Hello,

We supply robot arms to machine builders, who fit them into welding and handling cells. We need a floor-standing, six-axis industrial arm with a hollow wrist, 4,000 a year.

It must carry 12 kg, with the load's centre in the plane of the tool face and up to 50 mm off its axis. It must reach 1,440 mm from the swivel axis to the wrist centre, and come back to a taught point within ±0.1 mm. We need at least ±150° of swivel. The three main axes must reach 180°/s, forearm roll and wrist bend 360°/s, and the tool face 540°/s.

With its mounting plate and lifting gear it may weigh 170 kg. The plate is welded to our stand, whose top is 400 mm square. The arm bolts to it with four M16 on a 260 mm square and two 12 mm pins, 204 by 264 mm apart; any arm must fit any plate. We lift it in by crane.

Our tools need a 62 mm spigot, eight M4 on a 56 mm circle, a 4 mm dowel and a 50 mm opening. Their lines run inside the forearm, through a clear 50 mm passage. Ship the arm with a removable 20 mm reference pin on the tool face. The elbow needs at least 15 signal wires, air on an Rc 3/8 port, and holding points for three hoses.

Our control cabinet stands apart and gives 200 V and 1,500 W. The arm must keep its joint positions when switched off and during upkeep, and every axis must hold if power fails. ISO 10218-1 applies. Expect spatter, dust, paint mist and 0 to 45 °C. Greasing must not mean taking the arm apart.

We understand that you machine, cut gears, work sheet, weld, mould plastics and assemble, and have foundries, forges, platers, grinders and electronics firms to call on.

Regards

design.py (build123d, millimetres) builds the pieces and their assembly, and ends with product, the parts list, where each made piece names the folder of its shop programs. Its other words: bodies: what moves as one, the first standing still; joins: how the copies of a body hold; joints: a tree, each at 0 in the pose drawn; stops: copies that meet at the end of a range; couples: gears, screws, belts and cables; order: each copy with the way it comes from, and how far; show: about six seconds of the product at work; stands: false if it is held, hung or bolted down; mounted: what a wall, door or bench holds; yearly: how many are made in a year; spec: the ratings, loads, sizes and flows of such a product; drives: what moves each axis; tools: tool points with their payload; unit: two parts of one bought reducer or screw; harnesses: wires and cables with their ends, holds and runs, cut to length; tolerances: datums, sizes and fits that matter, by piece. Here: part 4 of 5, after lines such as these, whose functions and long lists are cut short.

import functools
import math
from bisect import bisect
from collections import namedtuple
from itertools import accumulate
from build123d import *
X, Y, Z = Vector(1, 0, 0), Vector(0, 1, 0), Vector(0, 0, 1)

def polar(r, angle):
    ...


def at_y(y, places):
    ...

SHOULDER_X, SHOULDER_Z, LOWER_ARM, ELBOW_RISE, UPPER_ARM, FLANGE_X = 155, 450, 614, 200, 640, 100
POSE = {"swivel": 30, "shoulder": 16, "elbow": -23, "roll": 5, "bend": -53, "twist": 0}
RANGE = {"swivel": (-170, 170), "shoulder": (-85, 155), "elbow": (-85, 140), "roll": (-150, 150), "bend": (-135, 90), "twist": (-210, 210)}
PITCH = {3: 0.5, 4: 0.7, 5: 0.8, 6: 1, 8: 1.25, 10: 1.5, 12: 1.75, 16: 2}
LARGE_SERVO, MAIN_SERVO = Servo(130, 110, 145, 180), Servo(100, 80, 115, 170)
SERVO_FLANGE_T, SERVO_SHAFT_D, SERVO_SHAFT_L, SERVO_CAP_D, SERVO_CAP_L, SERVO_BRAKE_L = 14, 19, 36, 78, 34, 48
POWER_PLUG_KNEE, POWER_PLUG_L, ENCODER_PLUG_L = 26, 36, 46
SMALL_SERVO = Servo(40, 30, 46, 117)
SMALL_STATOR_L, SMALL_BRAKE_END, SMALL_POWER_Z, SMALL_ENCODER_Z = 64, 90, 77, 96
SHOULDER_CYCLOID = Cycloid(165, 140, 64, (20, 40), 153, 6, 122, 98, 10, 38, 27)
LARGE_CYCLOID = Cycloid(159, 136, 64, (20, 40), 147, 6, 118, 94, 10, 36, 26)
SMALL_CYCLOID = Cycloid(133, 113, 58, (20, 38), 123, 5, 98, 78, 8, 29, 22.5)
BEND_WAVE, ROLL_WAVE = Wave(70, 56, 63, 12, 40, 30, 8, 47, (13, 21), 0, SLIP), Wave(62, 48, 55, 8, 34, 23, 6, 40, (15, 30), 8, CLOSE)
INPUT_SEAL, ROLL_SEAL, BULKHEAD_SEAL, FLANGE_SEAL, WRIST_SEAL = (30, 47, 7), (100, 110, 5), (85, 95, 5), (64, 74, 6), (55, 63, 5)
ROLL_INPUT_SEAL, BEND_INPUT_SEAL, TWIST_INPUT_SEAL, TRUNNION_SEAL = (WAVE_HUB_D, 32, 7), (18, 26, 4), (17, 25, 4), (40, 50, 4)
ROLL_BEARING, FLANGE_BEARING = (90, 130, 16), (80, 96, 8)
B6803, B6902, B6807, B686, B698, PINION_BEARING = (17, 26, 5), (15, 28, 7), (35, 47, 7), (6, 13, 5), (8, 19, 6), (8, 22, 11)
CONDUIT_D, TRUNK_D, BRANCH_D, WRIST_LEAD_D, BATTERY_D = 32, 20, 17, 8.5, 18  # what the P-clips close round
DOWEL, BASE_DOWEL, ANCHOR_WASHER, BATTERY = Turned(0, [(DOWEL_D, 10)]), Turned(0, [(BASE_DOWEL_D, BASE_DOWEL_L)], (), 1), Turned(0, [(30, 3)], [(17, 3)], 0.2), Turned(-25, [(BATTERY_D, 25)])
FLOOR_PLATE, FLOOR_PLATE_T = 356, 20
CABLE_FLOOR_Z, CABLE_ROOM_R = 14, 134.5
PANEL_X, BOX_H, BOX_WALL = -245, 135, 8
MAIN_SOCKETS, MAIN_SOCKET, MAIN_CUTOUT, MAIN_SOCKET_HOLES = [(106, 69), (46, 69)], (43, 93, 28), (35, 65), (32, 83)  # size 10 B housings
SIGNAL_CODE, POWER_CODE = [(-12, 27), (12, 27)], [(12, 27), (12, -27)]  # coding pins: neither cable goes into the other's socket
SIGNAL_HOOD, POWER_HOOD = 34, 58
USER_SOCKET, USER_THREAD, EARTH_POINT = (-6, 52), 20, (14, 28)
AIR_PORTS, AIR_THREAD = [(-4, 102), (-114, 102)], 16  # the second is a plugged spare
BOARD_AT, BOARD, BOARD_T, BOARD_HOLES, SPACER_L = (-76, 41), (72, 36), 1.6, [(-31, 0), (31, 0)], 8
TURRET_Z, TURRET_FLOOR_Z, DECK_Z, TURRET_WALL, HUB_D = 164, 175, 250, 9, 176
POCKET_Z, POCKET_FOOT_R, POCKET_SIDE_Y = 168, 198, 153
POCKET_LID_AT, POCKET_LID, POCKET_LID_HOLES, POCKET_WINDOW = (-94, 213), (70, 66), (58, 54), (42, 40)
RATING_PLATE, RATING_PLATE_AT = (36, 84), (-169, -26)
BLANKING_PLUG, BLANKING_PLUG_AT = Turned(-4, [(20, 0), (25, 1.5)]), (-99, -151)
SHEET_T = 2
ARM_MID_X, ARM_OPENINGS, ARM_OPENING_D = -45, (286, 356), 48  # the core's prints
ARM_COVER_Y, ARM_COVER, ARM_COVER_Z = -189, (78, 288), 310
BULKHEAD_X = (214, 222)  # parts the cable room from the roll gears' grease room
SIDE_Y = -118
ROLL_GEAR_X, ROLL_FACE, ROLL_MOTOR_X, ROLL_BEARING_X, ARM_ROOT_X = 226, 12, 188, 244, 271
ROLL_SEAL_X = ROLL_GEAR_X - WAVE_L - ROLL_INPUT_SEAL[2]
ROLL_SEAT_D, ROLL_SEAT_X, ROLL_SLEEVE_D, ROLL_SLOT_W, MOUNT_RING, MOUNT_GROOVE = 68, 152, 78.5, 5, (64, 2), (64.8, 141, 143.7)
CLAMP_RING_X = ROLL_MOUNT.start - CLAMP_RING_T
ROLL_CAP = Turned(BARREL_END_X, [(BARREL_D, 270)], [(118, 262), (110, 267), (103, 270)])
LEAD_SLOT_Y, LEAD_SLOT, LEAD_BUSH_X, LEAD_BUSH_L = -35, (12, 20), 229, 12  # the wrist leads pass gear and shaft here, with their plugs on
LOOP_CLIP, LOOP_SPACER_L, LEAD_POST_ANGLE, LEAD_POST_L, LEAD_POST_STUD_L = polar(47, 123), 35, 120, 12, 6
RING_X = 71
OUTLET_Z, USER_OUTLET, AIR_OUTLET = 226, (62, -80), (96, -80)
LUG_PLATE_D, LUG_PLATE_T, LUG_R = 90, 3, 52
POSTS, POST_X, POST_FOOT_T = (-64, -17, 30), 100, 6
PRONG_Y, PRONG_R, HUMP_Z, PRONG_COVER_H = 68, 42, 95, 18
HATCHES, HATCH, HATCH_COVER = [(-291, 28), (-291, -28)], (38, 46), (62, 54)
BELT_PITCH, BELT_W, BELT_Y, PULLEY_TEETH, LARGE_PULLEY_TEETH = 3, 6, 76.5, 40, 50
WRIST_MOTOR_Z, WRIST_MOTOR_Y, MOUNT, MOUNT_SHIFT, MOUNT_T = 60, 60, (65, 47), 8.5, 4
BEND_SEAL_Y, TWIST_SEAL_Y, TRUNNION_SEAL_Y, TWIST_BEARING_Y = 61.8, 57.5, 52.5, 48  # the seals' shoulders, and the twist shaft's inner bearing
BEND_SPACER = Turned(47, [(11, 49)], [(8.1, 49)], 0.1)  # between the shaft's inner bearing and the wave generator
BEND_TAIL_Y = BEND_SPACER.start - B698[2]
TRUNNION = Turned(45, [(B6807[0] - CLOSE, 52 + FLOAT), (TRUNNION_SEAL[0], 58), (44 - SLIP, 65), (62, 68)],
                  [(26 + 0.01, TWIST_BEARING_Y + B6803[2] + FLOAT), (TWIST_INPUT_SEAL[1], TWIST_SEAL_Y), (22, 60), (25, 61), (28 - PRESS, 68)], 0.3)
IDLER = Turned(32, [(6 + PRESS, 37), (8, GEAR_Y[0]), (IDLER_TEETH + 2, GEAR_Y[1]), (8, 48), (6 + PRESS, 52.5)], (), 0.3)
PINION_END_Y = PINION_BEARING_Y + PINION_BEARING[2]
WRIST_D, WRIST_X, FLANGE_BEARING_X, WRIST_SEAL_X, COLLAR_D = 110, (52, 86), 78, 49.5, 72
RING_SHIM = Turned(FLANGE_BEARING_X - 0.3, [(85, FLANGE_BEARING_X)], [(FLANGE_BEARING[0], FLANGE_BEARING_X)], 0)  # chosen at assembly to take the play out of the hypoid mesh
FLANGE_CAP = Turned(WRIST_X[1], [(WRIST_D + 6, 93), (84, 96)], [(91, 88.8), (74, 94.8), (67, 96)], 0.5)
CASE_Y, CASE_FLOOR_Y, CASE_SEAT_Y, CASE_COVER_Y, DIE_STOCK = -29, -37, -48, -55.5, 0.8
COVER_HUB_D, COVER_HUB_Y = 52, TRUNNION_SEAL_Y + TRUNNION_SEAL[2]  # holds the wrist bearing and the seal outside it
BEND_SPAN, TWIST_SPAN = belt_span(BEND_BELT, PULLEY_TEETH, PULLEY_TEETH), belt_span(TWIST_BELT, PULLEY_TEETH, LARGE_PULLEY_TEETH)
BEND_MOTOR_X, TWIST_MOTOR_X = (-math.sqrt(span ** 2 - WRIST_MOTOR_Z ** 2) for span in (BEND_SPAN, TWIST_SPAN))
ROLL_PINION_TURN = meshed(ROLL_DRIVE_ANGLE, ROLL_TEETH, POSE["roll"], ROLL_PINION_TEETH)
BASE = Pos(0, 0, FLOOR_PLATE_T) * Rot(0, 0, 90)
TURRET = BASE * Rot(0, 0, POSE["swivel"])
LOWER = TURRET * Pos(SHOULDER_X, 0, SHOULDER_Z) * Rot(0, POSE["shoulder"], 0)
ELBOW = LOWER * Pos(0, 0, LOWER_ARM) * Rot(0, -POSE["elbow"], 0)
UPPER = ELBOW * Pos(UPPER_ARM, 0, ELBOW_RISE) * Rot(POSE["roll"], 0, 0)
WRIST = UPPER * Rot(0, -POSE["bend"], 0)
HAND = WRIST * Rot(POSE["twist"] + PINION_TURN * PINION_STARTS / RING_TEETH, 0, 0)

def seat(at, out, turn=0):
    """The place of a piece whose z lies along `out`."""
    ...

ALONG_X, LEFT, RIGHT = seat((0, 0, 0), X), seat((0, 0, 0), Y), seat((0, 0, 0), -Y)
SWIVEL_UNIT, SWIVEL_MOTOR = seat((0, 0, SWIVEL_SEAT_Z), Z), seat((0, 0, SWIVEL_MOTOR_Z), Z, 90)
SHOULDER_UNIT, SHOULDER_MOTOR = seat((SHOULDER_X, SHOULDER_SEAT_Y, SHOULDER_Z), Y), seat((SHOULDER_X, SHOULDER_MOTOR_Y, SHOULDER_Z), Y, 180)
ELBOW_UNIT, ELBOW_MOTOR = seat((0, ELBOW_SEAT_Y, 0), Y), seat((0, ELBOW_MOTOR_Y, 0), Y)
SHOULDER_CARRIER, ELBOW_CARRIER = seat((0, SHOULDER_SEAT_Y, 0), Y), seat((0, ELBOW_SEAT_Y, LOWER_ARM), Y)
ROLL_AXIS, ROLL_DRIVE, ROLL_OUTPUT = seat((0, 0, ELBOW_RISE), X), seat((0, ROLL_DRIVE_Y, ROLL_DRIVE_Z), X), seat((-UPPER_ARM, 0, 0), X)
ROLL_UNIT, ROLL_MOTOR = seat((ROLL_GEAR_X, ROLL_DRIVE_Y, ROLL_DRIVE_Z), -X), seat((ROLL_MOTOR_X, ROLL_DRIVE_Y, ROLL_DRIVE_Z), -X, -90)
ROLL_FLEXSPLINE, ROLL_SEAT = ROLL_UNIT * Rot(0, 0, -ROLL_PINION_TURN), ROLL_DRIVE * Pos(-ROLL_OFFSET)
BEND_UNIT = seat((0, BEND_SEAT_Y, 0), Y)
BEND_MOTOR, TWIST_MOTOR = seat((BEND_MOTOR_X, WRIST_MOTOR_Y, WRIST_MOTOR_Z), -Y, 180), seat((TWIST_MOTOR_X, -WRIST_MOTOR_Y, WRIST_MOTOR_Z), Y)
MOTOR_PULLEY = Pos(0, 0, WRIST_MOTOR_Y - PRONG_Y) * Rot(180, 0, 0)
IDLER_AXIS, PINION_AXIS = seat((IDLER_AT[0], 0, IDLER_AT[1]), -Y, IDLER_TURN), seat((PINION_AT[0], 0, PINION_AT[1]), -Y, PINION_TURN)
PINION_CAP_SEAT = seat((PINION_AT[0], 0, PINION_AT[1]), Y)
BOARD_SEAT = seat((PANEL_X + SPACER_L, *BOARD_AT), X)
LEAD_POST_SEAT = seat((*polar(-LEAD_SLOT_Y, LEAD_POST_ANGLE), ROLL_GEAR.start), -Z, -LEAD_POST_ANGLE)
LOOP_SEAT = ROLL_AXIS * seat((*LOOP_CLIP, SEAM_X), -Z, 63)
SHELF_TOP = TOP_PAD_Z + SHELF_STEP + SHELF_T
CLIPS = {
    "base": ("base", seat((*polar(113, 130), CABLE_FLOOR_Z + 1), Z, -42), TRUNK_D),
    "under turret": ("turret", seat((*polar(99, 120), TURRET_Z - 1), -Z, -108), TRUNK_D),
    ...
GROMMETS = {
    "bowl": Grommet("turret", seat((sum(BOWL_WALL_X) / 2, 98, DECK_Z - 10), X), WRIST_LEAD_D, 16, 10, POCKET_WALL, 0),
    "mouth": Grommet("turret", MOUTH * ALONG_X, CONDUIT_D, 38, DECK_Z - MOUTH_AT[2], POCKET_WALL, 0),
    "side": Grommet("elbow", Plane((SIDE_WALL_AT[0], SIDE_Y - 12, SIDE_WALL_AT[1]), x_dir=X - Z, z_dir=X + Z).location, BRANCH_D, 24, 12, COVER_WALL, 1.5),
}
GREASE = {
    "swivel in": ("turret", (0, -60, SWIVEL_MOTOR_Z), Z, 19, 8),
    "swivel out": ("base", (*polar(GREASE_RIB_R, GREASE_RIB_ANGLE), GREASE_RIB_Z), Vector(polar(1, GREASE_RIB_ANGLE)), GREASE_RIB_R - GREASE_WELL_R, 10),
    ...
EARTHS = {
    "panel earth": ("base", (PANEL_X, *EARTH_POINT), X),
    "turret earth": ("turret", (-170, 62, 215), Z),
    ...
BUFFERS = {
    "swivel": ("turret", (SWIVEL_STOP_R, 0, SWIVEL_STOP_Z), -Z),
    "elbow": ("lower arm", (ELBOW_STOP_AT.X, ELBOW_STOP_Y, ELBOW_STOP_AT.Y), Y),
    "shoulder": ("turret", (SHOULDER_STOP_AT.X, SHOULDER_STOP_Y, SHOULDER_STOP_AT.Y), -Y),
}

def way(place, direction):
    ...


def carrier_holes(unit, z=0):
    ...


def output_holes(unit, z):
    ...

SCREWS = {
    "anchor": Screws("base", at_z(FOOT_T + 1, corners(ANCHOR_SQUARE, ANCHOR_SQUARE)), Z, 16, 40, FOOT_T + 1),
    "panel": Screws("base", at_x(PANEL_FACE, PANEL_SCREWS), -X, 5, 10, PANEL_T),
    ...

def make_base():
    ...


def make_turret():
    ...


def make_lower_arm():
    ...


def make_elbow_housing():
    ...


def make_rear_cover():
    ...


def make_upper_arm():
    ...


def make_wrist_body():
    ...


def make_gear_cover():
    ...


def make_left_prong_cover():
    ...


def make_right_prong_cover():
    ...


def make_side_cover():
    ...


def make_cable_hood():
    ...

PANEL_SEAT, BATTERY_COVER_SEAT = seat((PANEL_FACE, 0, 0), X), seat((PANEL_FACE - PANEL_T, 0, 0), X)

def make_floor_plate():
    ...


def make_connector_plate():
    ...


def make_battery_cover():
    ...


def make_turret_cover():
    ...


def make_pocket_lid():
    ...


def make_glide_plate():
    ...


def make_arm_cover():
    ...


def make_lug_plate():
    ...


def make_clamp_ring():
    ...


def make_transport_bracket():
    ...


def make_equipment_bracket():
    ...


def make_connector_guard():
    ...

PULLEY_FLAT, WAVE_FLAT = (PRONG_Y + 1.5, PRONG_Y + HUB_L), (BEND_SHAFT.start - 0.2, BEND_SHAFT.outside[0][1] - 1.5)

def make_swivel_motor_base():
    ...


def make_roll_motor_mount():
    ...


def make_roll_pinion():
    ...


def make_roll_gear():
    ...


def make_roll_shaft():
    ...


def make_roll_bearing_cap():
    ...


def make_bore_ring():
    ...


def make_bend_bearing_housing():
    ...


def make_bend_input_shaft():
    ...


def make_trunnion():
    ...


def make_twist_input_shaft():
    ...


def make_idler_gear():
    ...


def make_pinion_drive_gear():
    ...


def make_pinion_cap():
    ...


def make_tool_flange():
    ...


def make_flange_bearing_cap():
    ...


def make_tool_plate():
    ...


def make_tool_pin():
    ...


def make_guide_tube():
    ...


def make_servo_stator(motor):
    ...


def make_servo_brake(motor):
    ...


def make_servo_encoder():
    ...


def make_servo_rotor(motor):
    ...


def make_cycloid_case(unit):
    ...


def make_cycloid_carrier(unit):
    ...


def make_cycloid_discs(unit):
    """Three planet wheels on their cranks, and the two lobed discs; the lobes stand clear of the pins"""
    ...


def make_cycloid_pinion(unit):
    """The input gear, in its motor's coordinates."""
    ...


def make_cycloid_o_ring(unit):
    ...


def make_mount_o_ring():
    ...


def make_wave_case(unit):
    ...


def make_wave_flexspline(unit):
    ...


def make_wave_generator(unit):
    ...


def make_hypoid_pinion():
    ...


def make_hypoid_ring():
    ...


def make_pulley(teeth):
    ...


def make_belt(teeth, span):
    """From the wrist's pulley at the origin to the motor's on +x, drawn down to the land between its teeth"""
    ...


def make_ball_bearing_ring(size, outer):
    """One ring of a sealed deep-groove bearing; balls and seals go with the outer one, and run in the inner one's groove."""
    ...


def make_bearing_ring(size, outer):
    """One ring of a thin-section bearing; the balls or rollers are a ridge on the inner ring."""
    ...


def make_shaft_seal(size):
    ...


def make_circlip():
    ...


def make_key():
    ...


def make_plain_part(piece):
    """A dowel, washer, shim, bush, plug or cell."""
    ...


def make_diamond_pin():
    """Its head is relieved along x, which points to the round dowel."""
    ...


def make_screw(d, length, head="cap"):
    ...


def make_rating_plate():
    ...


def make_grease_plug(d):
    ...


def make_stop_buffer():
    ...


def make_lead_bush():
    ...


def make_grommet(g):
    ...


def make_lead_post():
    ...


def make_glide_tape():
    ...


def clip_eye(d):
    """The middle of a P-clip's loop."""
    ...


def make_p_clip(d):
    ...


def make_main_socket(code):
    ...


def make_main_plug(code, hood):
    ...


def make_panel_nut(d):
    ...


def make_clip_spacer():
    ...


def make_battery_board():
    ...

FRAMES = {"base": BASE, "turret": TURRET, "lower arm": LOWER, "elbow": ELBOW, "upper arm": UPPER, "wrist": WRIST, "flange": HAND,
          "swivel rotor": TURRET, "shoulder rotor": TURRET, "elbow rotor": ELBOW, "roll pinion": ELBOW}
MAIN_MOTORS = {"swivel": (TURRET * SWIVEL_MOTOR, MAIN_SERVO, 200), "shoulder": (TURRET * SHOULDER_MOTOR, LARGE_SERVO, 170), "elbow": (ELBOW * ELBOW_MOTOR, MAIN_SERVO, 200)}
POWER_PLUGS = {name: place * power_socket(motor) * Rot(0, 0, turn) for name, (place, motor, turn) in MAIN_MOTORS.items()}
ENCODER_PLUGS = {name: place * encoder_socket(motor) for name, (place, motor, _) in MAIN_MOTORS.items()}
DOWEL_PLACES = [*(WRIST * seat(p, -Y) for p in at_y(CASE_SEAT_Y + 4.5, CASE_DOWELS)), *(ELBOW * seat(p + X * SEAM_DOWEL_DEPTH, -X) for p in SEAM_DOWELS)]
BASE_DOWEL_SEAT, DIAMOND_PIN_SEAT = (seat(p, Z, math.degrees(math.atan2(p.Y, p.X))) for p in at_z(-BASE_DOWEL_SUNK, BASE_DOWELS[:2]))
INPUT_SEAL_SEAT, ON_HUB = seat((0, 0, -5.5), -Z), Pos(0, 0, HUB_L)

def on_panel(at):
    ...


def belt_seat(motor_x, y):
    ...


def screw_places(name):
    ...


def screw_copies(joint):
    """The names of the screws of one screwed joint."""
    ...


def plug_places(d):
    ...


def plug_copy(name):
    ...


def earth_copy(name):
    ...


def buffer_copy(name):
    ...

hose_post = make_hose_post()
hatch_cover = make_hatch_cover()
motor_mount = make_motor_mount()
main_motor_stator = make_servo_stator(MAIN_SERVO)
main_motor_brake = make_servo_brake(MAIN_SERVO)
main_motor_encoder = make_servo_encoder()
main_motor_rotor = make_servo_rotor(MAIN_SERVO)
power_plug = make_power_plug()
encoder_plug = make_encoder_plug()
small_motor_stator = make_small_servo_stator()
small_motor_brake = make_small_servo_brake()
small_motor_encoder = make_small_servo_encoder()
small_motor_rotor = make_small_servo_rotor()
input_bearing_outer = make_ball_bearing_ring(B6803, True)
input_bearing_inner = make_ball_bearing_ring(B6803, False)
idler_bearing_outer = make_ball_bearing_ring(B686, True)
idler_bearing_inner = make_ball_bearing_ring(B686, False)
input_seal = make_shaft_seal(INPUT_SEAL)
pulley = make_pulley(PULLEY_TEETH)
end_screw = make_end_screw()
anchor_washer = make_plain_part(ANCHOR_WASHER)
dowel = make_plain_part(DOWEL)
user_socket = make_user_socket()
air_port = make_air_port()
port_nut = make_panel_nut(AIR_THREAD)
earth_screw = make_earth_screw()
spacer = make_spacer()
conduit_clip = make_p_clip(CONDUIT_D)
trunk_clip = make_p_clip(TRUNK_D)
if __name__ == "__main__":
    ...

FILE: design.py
    branch_clip = make_p_clip(BRANCH_D)
    grease_plug = make_grease_plug(8)
    small_grease_plug = make_grease_plug(6)
    stop_buffer = make_stop_buffer()
    assembly = Compound(children=[
        BASE * Pos(0, 0, -FLOOR_PLATE_T) * make_floor_plate(),  # Floor plate-1
        BASE * make_base(),  # Base-1
        BASE * Pos(0, 0, CABLE_FLOOR_Z) * make_glide_plate(),  # Glide plate-1
        BASE * PANEL_SEAT * make_connector_plate(),  # Connector plate-1
        BASE * BATTERY_COVER_SEAT * make_battery_cover(),  # Battery cover-1
        BASE * BOARD_SEAT * make_battery_board(),  # Battery board-1
        TURRET * make_turret(),  # Turret-1
        TURRET * make_swivel_motor_base(),  # Swivel motor base-1
        TURRET * Pos(0, 0, DECK_Z) * make_turret_cover(),  # Turret cover-1
        TURRET * Pos(0, 0, DECK_Z) * make_cable_hood(),  # Cable hood-1
        TURRET * seat(at_y(POCKET_SIDE_Y, [POCKET_LID_AT])[0], Y) * make_pocket_lid(),  # Pocket lid-1
        TURRET * make_transport_bracket(),  # Transport bracket-1
        LOWER * make_lower_arm(),  # Lower arm-1
        LOWER * seat((0, ARM_COVER_Y, 0), -Y) * make_arm_cover(),  # Arm cover-1
        ELBOW * make_elbow_housing(),  # Elbow housing-1
        ELBOW * make_rear_cover(),  # Rear cover-1
        ELBOW * Pos(0, SIDE_Y, 0) * make_side_cover(),  # Side cover-1
        ELBOW * ROLL_AXIS * Pos(0, 0, RING_X - LUG_PLATE_T) * make_lug_plate(),  # Lug plate-1
        ELBOW * ROLL_AXIS * make_bore_ring(),  # Bore ring-1
        ELBOW * ROLL_AXIS * make_guide_tube(),  # Guide tube-1
        ELBOW * make_connector_guard(),  # Connector guard-1
        ELBOW * make_equipment_bracket(),  # Equipment bracket-1
        ELBOW * Pos(POST_X, POSTS[0], SHELF_TOP) * hose_post,  # Hose post-1
        ELBOW * Pos(POST_X, POSTS[1], SHELF_TOP) * hose_post,  # Hose post-2
        ELBOW * Pos(POST_X, POSTS[2], SHELF_TOP) * hose_post,  # Hose post-3
        ELBOW * ROLL_SEAT * make_roll_motor_mount(),  # Roll motor mount-1
        ELBOW * ROLL_SEAT * Pos(0, 0, CLAMP_RING_X) * make_clamp_ring(),  # Clamp ring-1
        ELBOW * ROLL_DRIVE * Rot(0, 0, ROLL_PINION_TURN) * make_roll_pinion(),  # Roll pinion-1
        UPPER * ROLL_OUTPUT * make_roll_gear(),  # Roll gear-1
        UPPER * ROLL_OUTPUT * make_roll_shaft(),  # Roll shaft-1
        ELBOW * ROLL_AXIS * make_roll_bearing_cap(),  # Roll bearing cap-1
        UPPER * make_upper_arm(),  # Upper arm-1
        UPPER * Pos(0, PRONG_Y, 0) * make_left_prong_cover(),  # Left prong cover-1
        UPPER * Pos(0, -PRONG_Y, 0) * make_right_prong_cover(),  # Right prong cover-1
        UPPER * Pos(*HATCHES[0], HUMP_Z) * hatch_cover,  # Hatch cover-1
        UPPER * Pos(*HATCHES[1], HUMP_Z) * hatch_cover,  # Hatch cover-2
        UPPER * BEND_MOTOR * Pos(0, 0, -MOUNT_T) * motor_mount,  # Motor mount-1
        UPPER * TWIST_MOTOR * Pos(0, 0, -MOUNT_T) * motor_mount,  # Motor mount-2
        UPPER * LEFT * make_bend_bearing_housing(),  # Bend bearing housing-1
        UPPER * LEFT * make_bend_input_shaft(),  # Bend input shaft-1
        UPPER * RIGHT * make_trunnion(),  # Trunnion-1
        WRIST * make_wrist_body(),  # Wrist body-1
        WRIST * make_gear_cover(),  # Gear cover-1
        WRIST * RIGHT * make_twist_input_shaft(),  # Twist input shaft-1
        WRIST * IDLER_AXIS * make_idler_gear(),  # Idler gear-1
        WRIST * PINION_AXIS * make_pinion_drive_gear(),  # Pinion drive gear-1
        WRIST * PINION_CAP_SEAT * make_pinion_cap(),  # Pinion cap-1
        HAND * ALONG_X * make_tool_flange(),  # Tool flange-1
        WRIST * ALONG_X * make_flange_bearing_cap(),  # Flange bearing cap-1
        HAND * ALONG_X * make_tool_plate(),  # Tool plate-1
        HAND * ALONG_X * make_tool_pin(),  # Tool pin-1
        TURRET * SWIVEL_MOTOR * main_motor_stator,  # Main motor stator-1
        ELBOW * ELBOW_MOTOR * main_motor_stator,  # Main motor stator-2
        TURRET * SWIVEL_MOTOR * main_motor_brake,  # Main motor brake-1
        ELBOW * ELBOW_MOTOR * main_motor_brake,  # Main motor brake-2
        TURRET * SWIVEL_MOTOR * Pos(0, 0, MAIN_SERVO.length - SERVO_CAP_L) * main_motor_encoder,  # Main motor encoder-1
        ELBOW * ELBOW_MOTOR * Pos(0, 0, MAIN_SERVO.length - SERVO_CAP_L) * main_motor_encoder,  # Main motor encoder-2
        TURRET * SWIVEL_MOTOR * main_motor_rotor,  # Main motor rotor-1
        ELBOW * ELBOW_MOTOR * main_motor_rotor,  # Main motor rotor-2
        TURRET * SHOULDER_MOTOR * make_servo_stator(LARGE_SERVO),  # Shoulder motor stator-1
        TURRET * SHOULDER_MOTOR * make_servo_brake(LARGE_SERVO),  # Shoulder motor brake-1
        TURRET * SHOULDER_MOTOR * Pos(0, 0, LARGE_SERVO.length - SERVO_CAP_L) * make_servo_encoder(),  # Shoulder motor encoder-1
        TURRET * SHOULDER_MOTOR * make_servo_rotor(LARGE_SERVO),  # Shoulder motor rotor-1
        POWER_PLUGS["swivel"] * power_plug,  # Power plug-1
        POWER_PLUGS["shoulder"] * power_plug,  # Power plug-2
        POWER_PLUGS["elbow"] * power_plug,  # Power plug-3
        ENCODER_PLUGS["swivel"] * encoder_plug,  # Encoder plug-1
        ENCODER_PLUGS["shoulder"] * encoder_plug,  # Encoder plug-2
        ENCODER_PLUGS["elbow"] * encoder_plug,  # Encoder plug-3
        TURRET * SWIVEL_UNIT * make_cycloid_case(LARGE_CYCLOID),  # Main reducer case-1
        TURRET * SWIVEL_UNIT * make_cycloid_o_ring(LARGE_CYCLOID),  # Main reducer ring-1
        BASE * SWIVEL_UNIT * make_cycloid_carrier(LARGE_CYCLOID),  # Main reducer carrier-1
        BASE * SWIVEL_UNIT * make_cycloid_discs(LARGE_CYCLOID),  # Main reducer discs-1
        TURRET * SWIVEL_MOTOR * make_cycloid_pinion(LARGE_CYCLOID),  # Main reducer pinion-1
        TURRET * SHOULDER_UNIT * make_cycloid_case(SHOULDER_CYCLOID),  # Shoulder reducer case-1
        TURRET * SHOULDER_UNIT * make_cycloid_o_ring(SHOULDER_CYCLOID),  # Shoulder reducer ring-1
        LOWER * SHOULDER_CARRIER * make_cycloid_carrier(SHOULDER_CYCLOID),  # Shoulder reducer carrier-1
        LOWER * SHOULDER_CARRIER * make_cycloid_discs(SHOULDER_CYCLOID),  # Shoulder reducer discs-1
        TURRET * SHOULDER_MOTOR * make_cycloid_pinion(SHOULDER_CYCLOID),  # Shoulder reducer pinion-1
        ELBOW * ELBOW_UNIT * make_cycloid_case(SMALL_CYCLOID),  # Elbow reducer case-1
        ELBOW * ELBOW_UNIT * make_cycloid_o_ring(SMALL_CYCLOID),  # Elbow reducer ring-1
        LOWER * ELBOW_CARRIER * make_cycloid_carrier(SMALL_CYCLOID),  # Elbow reducer carrier-1
        LOWER * ELBOW_CARRIER * make_cycloid_discs(SMALL_CYCLOID),  # Elbow reducer discs-1
        ELBOW * ELBOW_MOTOR * make_cycloid_pinion(SMALL_CYCLOID),  # Elbow reducer pinion-1
        ELBOW * ROLL_MOTOR * small_motor_stator,  # Small motor stator-1
        UPPER * BEND_MOTOR * small_motor_stator,  # Small motor stator-2
        UPPER * TWIST_MOTOR * small_motor_stator,  # Small motor stator-3
        ELBOW * ROLL_MOTOR * small_motor_brake,  # Small motor brake-1
        UPPER * BEND_MOTOR * small_motor_brake,  # Small motor brake-2
        UPPER * TWIST_MOTOR * small_motor_brake,  # Small motor brake-3
        ELBOW * ROLL_MOTOR * small_motor_encoder,  # Small motor encoder-1
        UPPER * BEND_MOTOR * small_motor_encoder,  # Small motor encoder-2
        UPPER * TWIST_MOTOR * small_motor_encoder,  # Small motor encoder-3
        ELBOW * ROLL_MOTOR * small_motor_rotor,  # Small motor rotor-1
        UPPER * BEND_MOTOR * small_motor_rotor,  # Small motor rotor-2
        UPPER * TWIST_MOTOR * small_motor_rotor,  # Small motor rotor-3
        ELBOW * ROLL_UNIT * make_wave_case(ROLL_WAVE),  # Roll reducer case-1
        ELBOW * ROLL_FLEXSPLINE * make_wave_flexspline(ROLL_WAVE),  # Roll reducer flexspline-1
        ELBOW * ROLL_UNIT * Rot(0, 0, -90) * make_wave_generator(ROLL_WAVE),  # Roll reducer wave generator-1
        UPPER * BEND_UNIT * make_wave_case(BEND_WAVE),  # Bend reducer case-1
        WRIST * BEND_UNIT * make_wave_flexspline(BEND_WAVE),  # Bend reducer flexspline-1
        UPPER * BEND_UNIT * make_wave_generator(BEND_WAVE),  # Bend reducer wave generator-1
        WRIST * PINION_AXIS * make_hypoid_pinion(),  # Hypoid pinion-1
        HAND * ALONG_X * make_hypoid_ring(),  # Hypoid ring-1
        ELBOW * ROLL_AXIS * Pos(0, 0, ROLL_BEARING_X) * make_bearing_ring(ROLL_BEARING, True),  # Roll bearing outer-1
        ELBOW * ROLL_AXIS * Pos(0, 0, ROLL_BEARING_X) * make_bearing_ring(ROLL_BEARING, False),  # Roll bearing inner-1
        WRIST * ALONG_X * Pos(0, 0, FLANGE_BEARING_X) * make_bearing_ring(FLANGE_BEARING, True),  # Flange bearing outer-1
        WRIST * ALONG_X * Pos(0, 0, FLANGE_BEARING_X) * make_bearing_ring(FLANGE_BEARING, False),  # Flange bearing inner-1
        WRIST * RIGHT * Pos(0, 0, TRUNNION.start) * make_bearing_ring(B6807, True),  # Wrist bearing outer-1
        WRIST * RIGHT * Pos(0, 0, TRUNNION.start) * make_bearing_ring(B6807, False),  # Wrist bearing inner-1
        UPPER * LEFT * Pos(0, 0, PRONG_Y - B6803[2]) * input_bearing_outer,  # Input bearing outer-1
        UPPER * RIGHT * Pos(0, 0, TWIST_BEARING_Y) * input_bearing_outer,  # Input bearing outer-2
        UPPER * LEFT * Pos(0, 0, PRONG_Y - B6803[2]) * input_bearing_inner,  # Input bearing inner-1
        UPPER * RIGHT * Pos(0, 0, TWIST_BEARING_Y) * input_bearing_inner,  # Input bearing inner-2
        UPPER * RIGHT * Pos(0, 0, PRONG_Y - B6902[2]) * make_ball_bearing_ring(B6902, True),  # Pulley bearing outer-1
        UPPER * RIGHT * Pos(0, 0, PRONG_Y - B6902[2]) * make_ball_bearing_ring(B6902, False),  # Pulley bearing inner-1
        WRIST * IDLER_AXIS * Pos(0, 0, IDLER.start) * idler_bearing_outer,  # Idler bearing outer-1
        WRIST * IDLER_AXIS * Pos(0, 0, -CASE_SEAT_Y) * idler_bearing_outer,  # Idler bearing outer-2
        WRIST * PINION_AXIS * Pos(0, 0, -CASE_SEAT_Y) * idler_bearing_outer,  # Idler bearing outer-3
        WRIST * IDLER_AXIS * Pos(0, 0, IDLER.start) * idler_bearing_inner,  # Idler bearing inner-1
        WRIST * IDLER_AXIS * Pos(0, 0, -CASE_SEAT_Y) * idler_bearing_inner,  # Idler bearing inner-2
        WRIST * PINION_AXIS * Pos(0, 0, -CASE_SEAT_Y) * idler_bearing_inner,  # Idler bearing inner-3
        WRIST * PINION_AXIS * Pos(0, 0, -PINION_END_Y) * make_ball_bearing_ring(PINION_BEARING, True),  # Pinion bearing outer-1
        WRIST * PINION_AXIS * Pos(0, 0, -PINION_END_Y) * make_ball_bearing_ring(PINION_BEARING, False),  # Pinion bearing inner-1
        UPPER * LEFT * Pos(0, 0, BEND_TAIL_Y) * make_ball_bearing_ring(B698, True),  # Tail bearing outer-1
        UPPER * LEFT * Pos(0, 0, BEND_TAIL_Y) * make_ball_bearing_ring(B698, False),  # Tail bearing inner-1
        TURRET * SWIVEL_MOTOR * INPUT_SEAL_SEAT * input_seal,  # Input seal-1
        TURRET * SHOULDER_MOTOR * INPUT_SEAL_SEAT * input_seal,  # Input seal-2
        ELBOW * ELBOW_MOTOR * INPUT_SEAL_SEAT * input_seal,  # Input seal-3
        ELBOW * seat((ROLL_CAP.inside[1][1], 0, ELBOW_RISE), -X) * make_shaft_seal(ROLL_SEAL),  # Roll seal-1
        ELBOW * ROLL_AXIS * Pos(0, 0, BULKHEAD_X[1] - BULKHEAD_SEAL[2]) * make_shaft_seal(BULKHEAD_SEAL),  # Bulkhead seal-1
        ELBOW * ROLL_SEAT * Pos(0, 0, sum(MOUNT_GROOVE[1:]) / 2) * make_mount_o_ring(),  # Mount ring-1
        WRIST * seat((FLANGE_CAP.inside[1][1], 0, 0), -X) * make_shaft_seal(FLANGE_SEAL),  # Flange seal-1
        WRIST * seat((WRIST_SEAL_X, 0, 0), X) * make_shaft_seal(WRIST_SEAL),  # Wrist seal-1
        ELBOW * ROLL_DRIVE * Pos(0, 0, ROLL_SEAL_X) * make_shaft_seal(ROLL_INPUT_SEAL),  # Roll input seal-1
        UPPER * seat((0, BEND_SEAL_Y, 0), -Y) * make_shaft_seal(BEND_INPUT_SEAL),  # Bend input seal-1
        UPPER * seat((0, -TWIST_SEAL_Y, 0), Y) * make_shaft_seal(TWIST_INPUT_SEAL),  # Twist input seal-1
        WRIST * seat((0, -COVER_HUB_Y, 0), Y) * make_shaft_seal(TRUNNION_SEAL),  # Trunnion seal-1
        UPPER * BEND_MOTOR * MOTOR_PULLEY * pulley,  # Pulley-1
        UPPER * TWIST_MOTOR * MOTOR_PULLEY * pulley,  # Pulley-2
        UPPER * LEFT * Pos(0, 0, PRONG_Y) * pulley,  # Pulley-3
        WRIST * RIGHT * Pos(0, 0, PRONG_Y) * make_pulley(LARGE_PULLEY_TEETH),  # Large pulley-1
        UPPER * belt_seat(BEND_MOTOR_X, BELT_Y) * make_belt(PULLEY_TEETH, BEND_SPAN),  # Bend belt-1
        UPPER * belt_seat(TWIST_MOTOR_X, -BELT_Y) * make_belt(LARGE_PULLEY_TEETH, TWIST_SPAN),  # Twist belt-1
        UPPER * BEND_MOTOR * MOTOR_PULLEY * ON_HUB * end_screw,  # End screw-1
        UPPER * TWIST_MOTOR * MOTOR_PULLEY * ON_HUB * end_screw,  # End screw-2
        UPPER * LEFT * Pos(0, 0, PRONG_Y) * ON_HUB * end_screw,  # End screw-3
        WRIST * RIGHT * Pos(0, 0, PRONG_Y) * ON_HUB * end_screw,  # End screw-4
        UPPER * seat((0, WAVE_FLAT[0], 0), -Y) * end_screw,  # End screw-5
        ELBOW * ROLL_MOTOR * MOTOR_PULLEY * ON_HUB * end_screw,  # End screw-6
        WRIST * PINION_CAP_SEAT * Pos(0, 0, PINION_END_Y) * end_screw,  # End screw-7
        UPPER * LEFT * make_circlip(),  # Circlip-1
        UPPER * LEFT * make_plain_part(BEND_SPACER),  # Bend spacer-1
        WRIST * PINION_AXIS * make_key(),  # Key-1
        HAND * ALONG_X * make_plain_part(RING_SHIM),  # Ring shim-1
        *[place * dowel for place in DOWEL_PLACES],  # Dowel
        BASE * BASE_DOWEL_SEAT * make_plain_part(BASE_DOWEL),  # Base dowel-1
        BASE * DIAMOND_PIN_SEAT * make_diamond_pin(),  # Diamond pin-1
        *[FRAMES[link] * seat(at, out) * stop_buffer for link, at, out in BUFFERS.values()],  # Stop buffer
        BASE * make_glide_tape(),  # Glide tape-1
        UPPER * ROLL_OUTPUT * Pos(LEAD_SLOT_Y, 0, LEAD_BUSH_X) * make_lead_bush(),  # Lead bush-1
        UPPER * ROLL_OUTPUT * LEAD_POST_SEAT * make_lead_post(),  # Lead post-1
        BASE * Pos(SCREWS["anchor"].points[0] - 3 * Z) * anchor_washer,  # Anchor washer-1
        BASE * Pos(SCREWS["anchor"].points[1] - 3 * Z) * anchor_washer,  # Anchor washer-2
        BASE * Pos(SCREWS["anchor"].points[2] - 3 * Z) * anchor_washer,  # Anchor washer-3

        BASE * Pos(SCREWS["anchor"].points[3] - 3 * Z) * anchor_washer,  # Anchor washer-4
        BASE * on_panel(MAIN_SOCKETS[0]) * make_main_socket(SIGNAL_CODE),  # Signal socket-1
        BASE * on_panel(MAIN_SOCKETS[1]) * make_main_socket(POWER_CODE),  # Main socket-1
        BASE * on_panel(MAIN_SOCKETS[0]) * make_main_plug(SIGNAL_CODE, SIGNAL_HOOD),  # Signal plug-1
        BASE * on_panel(MAIN_SOCKETS[1]) * make_main_plug(POWER_CODE, POWER_HOOD),  # Main plug-1
        BASE * on_panel(USER_SOCKET) * user_socket,  # User socket-1
        ELBOW * Pos(*USER_OUTLET, OUTLET_Z) * user_socket,  # User socket-2
        BASE * on_panel(AIR_PORTS[0]) * air_port,  # Air port-1
        BASE * on_panel(AIR_PORTS[1]) * air_port,  # Air port-2
        ELBOW * Pos(*AIR_OUTLET, OUTLET_Z) * air_port,  # Air port-3
        BASE * seat((PANEL_X, *USER_SOCKET), X) * make_panel_nut(USER_THREAD),  # Socket nut-1
        BASE * seat((PANEL_X, *AIR_PORTS[0]), X) * port_nut,  # Port nut-1
        BASE * seat((PANEL_X, *AIR_PORTS[1]), X) * port_nut,  # Port nut-2
        *[FRAMES[link] * seat(at, out) * Pos(0, 0, 1) * earth_screw for link, at, out in EARTHS.values()],  # Earth screw
        TURRET * Pos(*RATING_PLATE_AT, DECK_Z + SHEET_T) * make_rating_plate(),  # Rating plate-1
        TURRET * Pos(*BLANKING_PLUG_AT, DECK_Z + SHEET_T) * make_plain_part(BLANKING_PLUG),  # Blanking plug-1
        BASE * BOARD_SEAT * Pos(*BOARD_HOLES[0], -SPACER_L) * spacer,  # Spacer-1
        BASE * BOARD_SEAT * Pos(*BOARD_HOLES[1], -SPACER_L) * spacer,  # Spacer-2
        BASE * CLIPS["battery"][1] * seat(clip_eye(BATTERY_D), Y) * make_plain_part(BATTERY),  # Battery-1
        BASE * CLIPS["base"][1] * trunk_clip,  # Trunk clip-1
        TURRET * CLIPS["under turret"][1] * trunk_clip,  # Trunk clip-2
        TURRET * CLIPS["pocket"][1] * conduit_clip,  # Conduit clip-1
        LOWER * CLIPS["arm low"][1] * conduit_clip,  # Conduit clip-2
        LOWER * CLIPS["arm high"][1] * branch_clip,  # Branch clip-1
        ELBOW * CLIPS["elbow"][1] * branch_clip,  # Branch clip-2
        ELBOW * CLIPS["loop"][1] * make_p_clip(WRIST_LEAD_D),  # Lead clip-1
        ELBOW * LOOP_SEAT * make_clip_spacer(),  # Clip spacer-1
        TURRET * GROMMETS["bowl"].place * make_grommet(GROMMETS["bowl"]),  # Bowl grommet-1
        TURRET * GROMMETS["mouth"].place * make_grommet(GROMMETS["mouth"]),  # Mouth grommet-1
        ELBOW * GROMMETS["side"].place * make_grommet(GROMMETS["side"]),  # Side grommet-1
        BASE * CLIPS["battery"][1] * make_p_clip(BATTERY_D),  # Battery clip-1
        *[place * grease_plug for place in plug_places(8)],  # Grease plug
        *[place * small_grease_plug for place in plug_places(6)],  # Small grease plug
        *[place * make_grease_plug(10) for place in plug_places(10)],  # Drain plug
        *[place * make_screw(3, 6) for place in screw_places("Screw M3x6")],  # Screw M3x6
        *[place * make_screw(3, 8) for place in screw_places("Screw M3x8")],  # Screw M3x8
        *[place * make_screw(3, 10) for place in screw_places("Screw M3x10")],  # Screw M3x10
        *[place * make_screw(3, 12) for place in screw_places("Screw M3x12")],  # Screw M3x12
        *[place * make_screw(3, 16) for place in screw_places("Screw M3x16")],  # Screw M3x16
        *[place * make_screw(3, 20) for place in screw_places("Screw M3x20")],  # Screw M3x20
        *[place * make_screw(4, 6) for place in screw_places("Screw M4x6")],  # Screw M4x6
        *[place * make_screw(4, 8) for place in screw_places("Screw M4x8")],  # Screw M4x8
        *[place * make_screw(4, 10) for place in screw_places("Screw M4x10")],  # Screw M4x10
        *[place * make_screw(4, 12) for place in screw_places("Screw M4x12")],  # Screw M4x12
        *[place * make_screw(4, 16) for place in screw_places("Screw M4x16")],  # Screw M4x16
        *[place * make_screw(4, 20) for place in screw_places("Screw M4x20")],  # Screw M4x20
        *[place * make_screw(5, 10) for place in screw_places("Screw M5x10")],  # Screw M5x10
        *[place * make_screw(5, 30) for place in screw_places("Screw M5x30")],  # Screw M5x30
        *[place * make_screw(5, 50) for place in screw_places("Screw M5x50")],  # Screw M5x50
        *[place * make_screw(5, 55) for place in screw_places("Screw M5x55")],  # Screw M5x55
        *[place * make_screw(6, 30) for place in screw_places("Screw M6x30")],  # Screw M6x30
        *[place * make_screw(6, 60) for place in screw_places("Screw M6x60")],  # Screw M6x60
        *[place * make_screw(8, 25) for place in screw_places("Screw M8x25")],  # Screw M8x25
        *[place * make_screw(8, 30) for place in screw_places("Screw M8x30")],  # Screw M8x30
        *[place * make_screw(10, 20) for place in screw_places("Screw M10x20")],  # Screw M10x20
        *[place * make_screw(10, 35) for place in screw_places("Screw M10x35")],  # Screw M10x35
        *[place * make_screw(16, 40) for place in screw_places("Screw M16x40")],  # Screw M16x40
        *[place * make_screw(5, 10, "button") for place in screw_places("Cover screw M5x10")],  # Cover screw M5x10
    ])


# ======== Product
BLUE, BLACK = "#1226b0 paint", "black paint"
MAIN_MOTOR = "AC robot servo motor 200 V 0.45 kW 5.0 A, 2.86 N m, wound for 5000 rpm, with 24 V brake and absolute encoder"
LARGE_MOTOR = "AC robot servo motor 200 V 0.85 kW 9.4 A, 5.39 N m, wound for 5000 rpm, with 24 V brake and absolute encoder"
SMALL_MOTOR = "AC servo motor 200 V 150 W 1.6 A, 0.477 N m, to 6000 rpm, with 24 V brake and absolute encoder"
LARGE_REDUCER = "two-stage cycloidal reducer, size 42, 126 to 1, 412 N m, with main bearings, output seal and input gear"
SHOULDER_REDUCER = "two-stage cycloidal reducer, high-torque frame 165, 126 to 1, 500 N m, with main bearings, output seal and input gear"
SMALL_REDUCER = "two-stage cycloidal reducer, size 25, 107.66 to 1, 245 N m, with main bearings, output seal and input gear"
ROLL_REDUCER = "strain wave reducer, flat unit 17, 50 to 1, 16 N m, with output bearing"
BEND_REDUCER = "strain wave reducer, flat unit 20, 80 to 1, 24 N m, with output bearing"
HYPOID_SET = "high-ratio hypoid gear set, 68 to 2, ring 88, offset 34, left hand, case-hardened and lapped as a pair"
THRUST_BEARING = "double-row angular contact ball bearing 30/8, 8 x 22 x 11, 5.2 kN"


def spot(place, *at):
    return list((place * Pos(*at)).position)


def heading(place, direction):
    return list(way(place, direction).normalized())


def bought(name, grams, finish, *threads, **more):
    return {"bought": name, "grams": grams, "finish": finish, **({"threads": list(threads)} if threads else {}), **more}


def thread(d, pitch, start, end, male=False, place=Location()):
    return {"male": male, "d": d, "pitch": pitch, "from": spot(place, 0, 0, start), "to": spot(place, 0, 0, end)}


def carrier_threads(unit):
    return [thread(unit.out_screw, PITCH[unit.out_screw], 0, 20, False, Pos(p)) for p in carrier_holes(unit)]


def flexspline_threads(unit):
    return [thread(4, PITCH[4], 0, unit.out_thread, False, Pos(p)) for p in output_holes(unit, 0)]


def shaft_seal(size, grams, rubber="NBR"):
    return bought("rotary shaft seal {} x {} x {}, type A, {}".format(*size, rubber.lower()), grams, "black rubber", material=f"rubber {rubber}")


def slit_grommet(name, grams):
    g = GROMMETS[name]
    return bought(f"slit rubber edge grommet, notch {g.w} x {g.top + g.w / 2:g}, wall {g.wall}, bore {g.bore}", grams, "black rubber", material="rubber NBR")


def timing_belt(length):
    return bought(f"timing belt round-tooth 3 mm, 6 wide, endless, {length} long, {length // BELT_PITCH} teeth", round(length / 75), "black rubber", material="rubber", flexible=True)


def dowelled(mouths, out, d, zone):
    """The tolerances of a piece whose datums are a joint face and the two dowel holes in it."""
    holes = [spot(seat(p, out), 0, 0, -d / 2) for p in mouths]
    return {"datums": [spot(seat(mouths[1], out), d, 0, 0), *holes], "features": [{"at": at, "d": d, "size": "H7", "position": zone} for at in holes]}


def hinge(name, on, moves, place, axis):
    limits = {"range": [end - POSE[name] for end in RANGE[name]]} if name in RANGE else {}
    return {"name": name, "type": "hinge", "on": on, "moves": moves, "at": spot(place, 0, 0, 0), "axis": heading(place, axis), **limits}


def put(copies, link, direction, travel=60, **more):
    return {"put": copies.split(", "), "from": heading(link, direction), "travel": travel, **more}


def screw(joint):
    s = SCREWS[joint]
    return {"put": screw_copies(joint), "from": heading(FRAMES[s.body], s.out), "travel": s.length + 20}


def bearing(name, number=1):
    return f"{name} bearing outer-{number}, {name} bearing inner-{number}"


def motor(name, number):
    return {"put": [f"{name} motor {part}-{number}" for part in ("stator", "brake", "encoder", "rotor")]}


def reducer(name, number):
    return ", ".join(f"{name} reducer {part}-{number}" for part in ("case", "ring", "carrier", "discs"))


def clip_copy(name):
    d = CLIPS[name][2]
    kind = {CONDUIT_D: "Conduit", TRUNK_D: "Trunk", BRANCH_D: "Branch", WRIST_LEAD_D: "Lead", BATTERY_D: "Battery"}[d]
    return f"{kind} clip-{[n for n in CLIPS if CLIPS[n][2] == d].index(name) + 1}"


def fit_clip(name):
    link, place, _ = CLIPS[name]
    return [put(clip_copy(name), FRAMES[link] * place, Z), screw(f"{name} clip")]


def grease(name):
    link, _, out, *_ = GREASE[name]
    return put(plug_copy(name), FRAMES[link], out, 30)


def earth(name, travel=30):
    link, _, out = EARTHS[name]
    return put(earth_copy(name), FRAMES[link], out, travel)


def fit_buffer(name):
    link, _, out = BUFFERS[name]
    return put(buffer_copy(name), FRAMES[link], out)


def anchor(first, side):
    """The anchor screws of one side come in under the turret."""
    path = [list(Z * 50), list(way(BASE, side) * 160)]
    return [{"put": copies[first::2], "path": path} for copies in ([f"Anchor washer-{k}" for k in range(1, 5)], screw_copies("anchor"))]


def main_drive(axis, motor_step, pinion, number):
    """A main motor takes its input gear on the bench, and goes in through the seal."""
    place = MAIN_MOTORS[axis][0]
    return [put(f"Input seal-{number}", place, Z), {"group": f"{axis} motor", "steps": [motor_step, put(pinion, place, -Z), screw(f"{axis} pinion")]},
            put(f"@{axis} motor", place, Z, 200), screw(f"{axis} motor"),
            put(f"Power plug-{number}", POWER_PLUGS[axis], Z, 12), put(f"Encoder plug-{number}", ENCODER_PLUGS[axis], Z, 12)]


def wrist_drive(axis, place, number):
    """A wrist motor takes its mount and pulley on the bench. Its screws stay loose until the belt is on."""
    steps = [motor("Small", number + 1), put(f"Motor mount-{number}", place, -Z), screw(f"{axis} motor"), put(f"Pulley-{number}", place, -Z), put(f"End screw-{number}", place, -Z)]
    return [{"group": f"{axis} motor", "steps": steps}, put(f"@{axis} motor", place, -Z, 150), screw(f"{axis} mount")]


# The controller stands in a cabinet of its own; its rails, each behind its breaker or fuse there, come in at the base.
#   Main socket: three phases of 200 V from each servo amplifier (swivel and elbow 5.0 A, shoulder 9.4 A, each wrist axis 1.6 A) with earth,
#     and 24 V from each brake output (0.4 A), on single wires to the motor's power plug. The cabinet's stop button drops both, and the brakes close.
#     Its leading earth contact goes to the connector plate; turret, lower arm, elbow housing and upper arm each have an earth wire and screw of their own.
#   Signal socket: 5 V, 0.15 A, the serial pair and the screen of each absolute encoder, on a cable of its own.
#   Battery board: 3.6 V from the lithium cell, through a blocking diode and 100 ohms, to each encoder on two wires.
#   User sockets: 17 cores and earth for the tool. Air ports: one 8 mm hose.
AXES = {"swivel": ("AWG18 PTFE", 5), "shoulder": ("1.5 mm2 PTFE", 9.4), "elbow": ("AWG18 PTFE", 5), "roll": ("AWG24 PTFE", 1.6), "bend": ("AWG24 PTFE", 1.6), "twist": ("AWG24 PTFE", 1.6)}
ARM_AXES = ("elbow", "roll", "bend", "twist")
# The base's harness and the arm's part under the turret cover: plug pair, place
PAIRS = {"elbow pair": ("Mini-Fit 2x4", (-170, -82, 204)), "wrist pair": ("Mini-Fit 2x10", (-170, -82, 238)), "encoder pair": ("DF11 2x14", (-172, -82, 226)),
         "user pair": ("DF11 2x9", (-172, -82, 216)), "air pair": ("fitting", (-150, -78, 220))}
OUTLET_PAIR = (104, -97, 196)  # the rear cover's user socket is unplugged here
BONDS = {"arm earth": "elbow pair.7", "elbow earth": "elbow pair.8", "fork earth": "wrist pair.19"}
WRIST_MOTORS = {"roll": ELBOW * ROLL_MOTOR, "bend": UPPER * BEND_MOTOR, "twist": UPPER * TWIST_MOTOR}


def end(copy, by, place, at, out, row=Y, **more):
    return {"on": copy, "by": by, "at": spot(place, *at), "out": heading(place, out), "row": heading(place, row), **more}


def contacts(copy, place, depth, columns, rows, pitch, by="lead", frame=None, **more):
    grid = [((k % columns - (columns - 1) / 2) * pitch, (k // columns - (rows - 1) / 2) * pitch) for k in range(columns * rows)]
    pins = {**{str(k): p for k, p in enumerate(grid, 1)}, **({"PE": frame} if frame else {})}
    return end(copy, by, place, (0, 0, -depth), -Z, pins={pin: spot(place, *p, -depth) for pin, p in pins.items()}, **more)


def motor_ends(*axes):
    ends = {}
    for k, (axis, copy) in enumerate((("swivel", "Main motor {}-1"), ("shoulder", "Shoulder motor {}-1"), ("elbow", "Main motor {}-2")), 1):
        ends[f"{axis} power"] = end(copy.format("stator"), "M23 6", POWER_PLUGS[axis], (POWER_PLUG_L, 0, POWER_PLUG_KNEE), X, drawn=f"Power plug-{k}")
        ends[f"{axis} encoder"] = end(copy.format("encoder"), "M17 8", ENCODER_PLUGS[axis], (0, 0, ENCODER_PLUG_L), Z, drawn=f"Encoder plug-{k}")
    for k, (axis, place) in enumerate(WRIST_MOTORS.items(), 1):
        for name, part, by, z in (("power", "brake", "Micro-Fit 2x3", SMALL_POWER_Z), ("encoder", "encoder", "JST GH 7", SMALL_ENCODER_Z)):
            ends[f"{axis} {name}"] = end(f"Small motor {part}-{k}", by, place, (SMALL_SERVO.flange / 2, 0, z), X, keyed="marker sleeve with the axis's letter")
    return {name: at for name, at in ends.items() if name.split()[0] in axes}


def pair_ends(out, mates):
    return {name: {"by": by, "at": spot(TURRET, *at), "out": heading(TURRET, out), "row": heading(TURRET, X), "body": "turret", "mates": f"{mates}.{name}"} for name, (by, at) in PAIRS.items()}


def earth_end(name, out):
    link, at, up = EARTHS[name]
    return {name: end(earth_copy(name), "ring M4", FRAMES[link], at, out, up)}


def clip_hold(name):
    link, place, d = CLIPS[name]
    return {"by": clip_copy(name), "at": spot(FRAMES[link] * place, *clip_eye(d)), "along": heading(FRAMES[link] * place, Y)}


def grommet_hold(name):
    g = GROMMETS[name]
    return {"by": f"{name.capitalize()} grommet-1", **breakout(FRAMES[g.link] * g.place, (0, 0, 0), Z)}


def breakout(link, at, along):
    return {"at": spot(link, *at), "along": heading(link, along)}


def led(link, *points):
    return [spot(link, *p) for p in points]


def at_panel(axis):
    """Where an axis's power wires, encoder cable and battery wires end: the plug, and how many of its pins come before."""
    k = list(AXES).index(axis)
    return ("power", 6 * k), ("signal", 6 * k), (f"backup.{k + 1}", f"backup.{k + 7}")


def at_pairs(axis):
    k = ARM_AXES.index(axis)
    return ("wrist pair", 6 * k - 6) if k else ("elbow pair", 0), ("encoder pair", 7 * k), (f"encoder pair.{7 * k + 6}", f"encoder pair.{7 * k + 7}")


def at_motor(axis):
    return (f"{axis} power", 0), (f"{axis} encoder", 0), (f"{axis} encoder.6", f"{axis} encoder.7")


def motor_wires(axis, start, finish):
    size, amps = AXES[axis]
    ((a, i), _, backup_a), ((b, j), _, backup_b) = start(axis), finish(axis)
    cores = [(f"{axis} U", f"{size} flex red", amps), (f"{axis} V", f"{size} flex white", amps), (f"{axis} W", f"{size} flex blue", amps),
             ("PE", f"{size} flex green-yellow", 0), (f"{axis} brake+", "AWG26 flex orange", 0.4), (f"{axis} brake-", "AWG26 flex black", 0.4)]
    return [*[[net, f"{a}.{i + pin}", f"{b}.{j + pin}", wire, load] for pin, (net, wire, load) in enumerate(cores, 1)],
            *[[net, here, there, f"AWG28 flex {colour}", 0.001] for net, colour, here, there in zip(("VBAT", "GND"), ("red", "black"), backup_a, backup_b)]]


def encoder_cable(axis, start, finish):
    (a, i), (b, j) = start(axis)[1], finish(axis)[1]
    cores = (("+5V", "red", 0.15), ("0V", "black", 0.15), ("data+", "blue", 0.02), ("data-", "white", 0.02), ("screen", "grey", 0))
    return {"kind": "4x0.14 screened robot cable", "d": 3.6, "from": a, "to": b,
            "cores": [[f"{axis} {net}", str(i + pin), str(j + pin), colour, amps] for pin, (net, colour, amps) in enumerate(cores, 1)]}


def air_hose(start, finish):
    return {"kind": "PU hose 8x5", "d": 8, "from": f"air {start}", "to": f"air {finish}"}


def user_wires(start, finish):
    return [[f"user {k}", f"user {start}.{k}", f"user {finish}.{k}", "AWG26 PTFE flex white", 0.5] for k in range(1, 19)]


def outlet_pair(out, mates, **more):
    return {"user plug": {"by": "DF11 2x9", "at": spot(ELBOW, *OUTLET_PAIR), "out": heading(ELBOW, out), "row": heading(ELBOW, Z), "body": "elbow", "mates": f"{mates}.user plug", **more}}


def sleeved(*via, cover="braid"):
    return {"via": list(via), "cover": cover}


BASE_LEGS = [(axis, at_panel, at_pairs if axis in ARM_AXES else at_motor) for axis in AXES]
ARM_LEGS = [(axis, at_pairs, at_motor) for axis in ARM_AXES]
HARNESSES = [
    # Its loop is greased and shut into both clips while the turret hangs over the base; its ends are led out through the connector box and the turret's floor
    {"name": "Base", "after": "Trunk clip-1",
     "ends": {"signal": contacts("Signal socket-1", BASE * on_panel(MAIN_SOCKETS[0]), 8, 6, 7, 5, keyed="female insert, coding pins at one end"),
              "power": contacts("Main socket-1", BASE * on_panel(MAIN_SOCKETS[1]), 8, 6, 7, 5, frame=(0, 24), keyed="male insert, coding pins on one side"),
              "user in": contacts("User socket-1", BASE * on_panel(USER_SOCKET), 12, 4, 5, 2.5, "solder"), "air in": end("Air port-1", "fitting", BASE * on_panel(AIR_PORTS[0]), (0, 0, -12), -Z),
              "backup": {"board": "Battery board-1", "ref": "J3"}, **earth_end("panel earth", Z), **earth_end("turret earth", -Y), **motor_ends("swivel", "shoulder"), **pair_ends(Y, "Arm")},
     "holds": {**{name: clip_hold(name) for name in ("base", "under turret")}, "bowl": grommet_hold("bowl"),
               "box": breakout(BASE, (-122, 40, 42), (0.88, 0.38, -0.25)), "deck": breakout(TURRET, (-120, -26, 204), (-0.5, -0.5, 0.7)),
               "plugs": breakout(TURRET, (6, 108, 240), (1, 0.3, 0.15)), "riser": breakout(TURRET, (48, 98, 330), Z)},
     "runs": [["signal", 145, "box"], ["power", 130, "box"], ["user in", 135, "box"], ["air in", 150, "box"], ["backup", 170, "box"], ["power", 58, "panel earth"],
              sleeved("box", 78, "base"),
              sleeved("base", 620, *led(BASE, *[(*polar(115, a), z) for a, z in ((79, 27), (30, 28), (-2, 89), (30, 151), (89, 152))]), "under turret", cover="spiral"),
              sleeved("under turret", 175, *led(TURRET, (*polar(111, 148), 150), (*polar(111, 177), 170)), "deck"),
              *[["deck", length, name] for name, length in zip(PAIRS, (75, 85, 85, 85, 68))], ["deck", 100, "turret earth"],
              sleeved("deck", 160, *led(TURRET, (-108, 30, 220), (-98, 76, 236)), "bowl", 73, "plugs", 110, "riser", 90, "shoulder power"), sleeved("plugs", 140, *led(TURRET, (56, 116, 236), (76, 98, 226)), "swivel power"),
              sleeved("plugs", 175, *led(TURRET, (38, 130, 270), (20, 146, 316)), "swivel encoder"), sleeved("riser", 175, *led(TURRET, (24, 150, 420)), "shoulder encoder")],
     "wires": [["PE", "power.PE", "panel earth.1", "AWG14 PTFE green-yellow"], ["PE", "power.39", "turret earth.1", "AWG16 PTFE flex green-yellow"],
               *[["PE", f"power.{pin}", to, "AWG18 PTFE flex green-yellow"] for pin, to in enumerate(BONDS.values(), 40)], *[wire for leg in BASE_LEGS for wire in motor_wires(*leg)],
               *user_wires("in", "pair")],
     "cables": [*[encoder_cable(*leg) for leg in BASE_LEGS], air_hose("in", "pair")]},
    {"name": "Arm", "after": "@roll drive",
     "ends": {**pair_ends(-Y, "Base"), **earth_end("arm earth", -Z), **earth_end("elbow earth", -X), **earth_end("fork earth", -Y), **motor_ends(*ARM_AXES), **outlet_pair(X, "Outlet"),
              "air out": end("Air port-3", "fitting", ELBOW * Pos(*AIR_OUTLET, OUTLET_Z), (0, 0, -12), -Z, exit=heading(ELBOW, X))},  # a plug-in elbow
     "holds": {**{name: clip_hold(name) for name in ("pocket", "arm low", "arm high", "elbow", "loop")}, "mouth": grommet_hold("mouth"), "side": grommet_hold("side"),
               "bush": {"by": "Lead bush-1", **breakout(UPPER * ROLL_OUTPUT, (LEAD_SLOT_Y, 0, LEAD_BUSH_X + LEAD_BUSH_L / 2), Z)},
               "post": {"by": "Lead post-1", **breakout(UPPER * ROLL_OUTPUT * LEAD_POST_SEAT, (0, 0, LEAD_POST_L), Y)},
               "pairs": breakout(TURRET, (-140, -138, 220), (0.8, -0.6, 0)), "channel": breakout(LOWER, (ARM_MID_X + 3, -176, 286), (-0.3, 0, 1)),
               "duct": breakout(ELBOW, (93, -130.5, 93.5), (1, 0, 1)), "keel": breakout(ELBOW, (108, -8, 96), (0, 1, -0.2)),
               "barrel": breakout(ELBOW, (172, -76, 214), (-0.5, 0.85, 0)), "fork": breakout(UPPER, (-312, -40, 14), (0.7, 0, 0.7))},
     "runs": [*[[name, length, "pairs"] for name, length in zip(PAIRS, (65, 65, 66, 70, 62))], sleeved("pairs", 46, "pocket"),
              sleeved("pocket", 28, "mouth", 685, *led(TURRET, (50, -205, 240), (160, -215, 350), (150, -185, 520)), "arm low", cover=f"grey sleeve {CONDUIT_D - 1}"),
              sleeved("arm low", 91, "channel", 67, "arm high"), ["channel", 60, "arm earth"],
              sleeved("arm high", 384, *led(LOWER, (-52, -185, 540), (-10, -165, 640)), "elbow", cover="grey sleeve"),
              sleeved("elbow", 25, "duct", 80, "side", 130, *led(ELBOW, (184, -130, 196)), "barrel"), ["side", 65, "elbow earth"],
              sleeved("duct", 130, *led(ELBOW, (108, -106, 100), (108, -60, 96)), "keel", 85, "elbow power"), sleeved("keel", 200, *led(ELBOW, (128, 96, 40)), "elbow encoder"),
              ["barrel", 90, *led(ELBOW, (134, -64, 208)), "roll power"], ["barrel", 80, *led(ELBOW, (134, -80, 208)), "user plug"],
              ["barrel", 115, *led(ELBOW, (134, -64, 208), (104, -70, 204)), "roll encoder"], ["barrel", 79, "air out"],
              sleeved("barrel", 130, *led(ELBOW, (134, -54, 202), (98, -46, 206)), "loop"), sleeved("post", 57, "bush", 102, "fork"),
              sleeved("loop", 312, *led(ELBOW * ROLL_AXIS, *[(*polar(44, a), x) for a, x in ((75, 90), (-4, 97), (-47, 146), (-4, 195), (72, 202))]), "post"),
              ["fork", 65, "bend power"], ["fork", 63, "bend encoder"], ["fork", 95, "twist power"], ["fork", 120, "twist encoder"], ["fork", 80, *led(UPPER, (-296, -8, 36)), "fork earth"]],
     "wires": [*[["PE", pin, f"{name}.1", "AWG18 PTFE flex green-yellow"] for name, pin in BONDS.items()], *[wire for leg in ARM_LEGS for wire in motor_wires(*leg)], *user_wires("pair", "plug")],
     "cables": [*[encoder_cable(*leg) for leg in ARM_LEGS], air_hose("pair", "out")]},
    # The socket is wired on the bench and screwed in with its leads free; their contacts then go into the plug's housing
    {"name": "Outlet", "after": "User socket-2",
     "ends": {"user out": contacts("User socket-2", ELBOW * Pos(*USER_OUTLET, OUTLET_Z), 12, 4, 5, 2.5), **outlet_pair(-X, "Arm", fitted_in_place=True)},
     "runs": [sleeved("user out", 110, *led(ELBOW, (54, -84, 176), (66, -96, 168)), "user plug")], "wires": user_wires("out", "plug")},
    {"name": "Battery", "after": "@panel",
     "ends": {"cell": end("Battery-1", "lead", BASE * CLIPS["battery"][1] * seat(clip_eye(BATTERY_D), Y), (0, 0, -BATTERY.start), Z), "board": {"board": "Battery board-1", "ref": "J1"}},
     "runs": [sleeved("cell", 110, "board", cover="twisted")],
     "wires": [["CELL1", "cell.1", "board.1", "AWG24 red", 0.001], ["GND", "cell.2", "board.2", "AWG24 black", 0.001]]},
]

ORDER = [
    {"put": ["Floor plate-1"]}, put("Base dowel-1, Diamond pin-1", BASE, Z),
    {"group": "swivel", "steps": [
        {"put": ["Turret-1"]}, fit_buffer("swivel"), fit_buffer("shoulder"), put("Swivel motor base-1", BASE, -Z), put(reducer("Main", 1), BASE, -Z), screw("swivel case"), *fit_clip("under turret"),
        {"group": "foot", "steps": [{"put": ["Base-1"]}, put("Glide tape-1", BASE, Z, 160), put("Glide plate-1", BASE, Z, 160), screw("glide plate"), *fit_clip("base")]},
        put("@foot", BASE, -Z, 120), screw("swivel carrier")]},
    put("@swivel", BASE, Z), *anchor(0, -Y), *anchor(1, Y),
    grease("swivel in"), grease("swivel out"), earth("turret earth"), put("Bowl grommet-1", TURRET, Z), *main_drive("swivel", motor("Main", 1), "Main reducer pinion-1", 1),
    put(reducer("Shoulder", 1), TURRET, -Y), screw("shoulder case"),
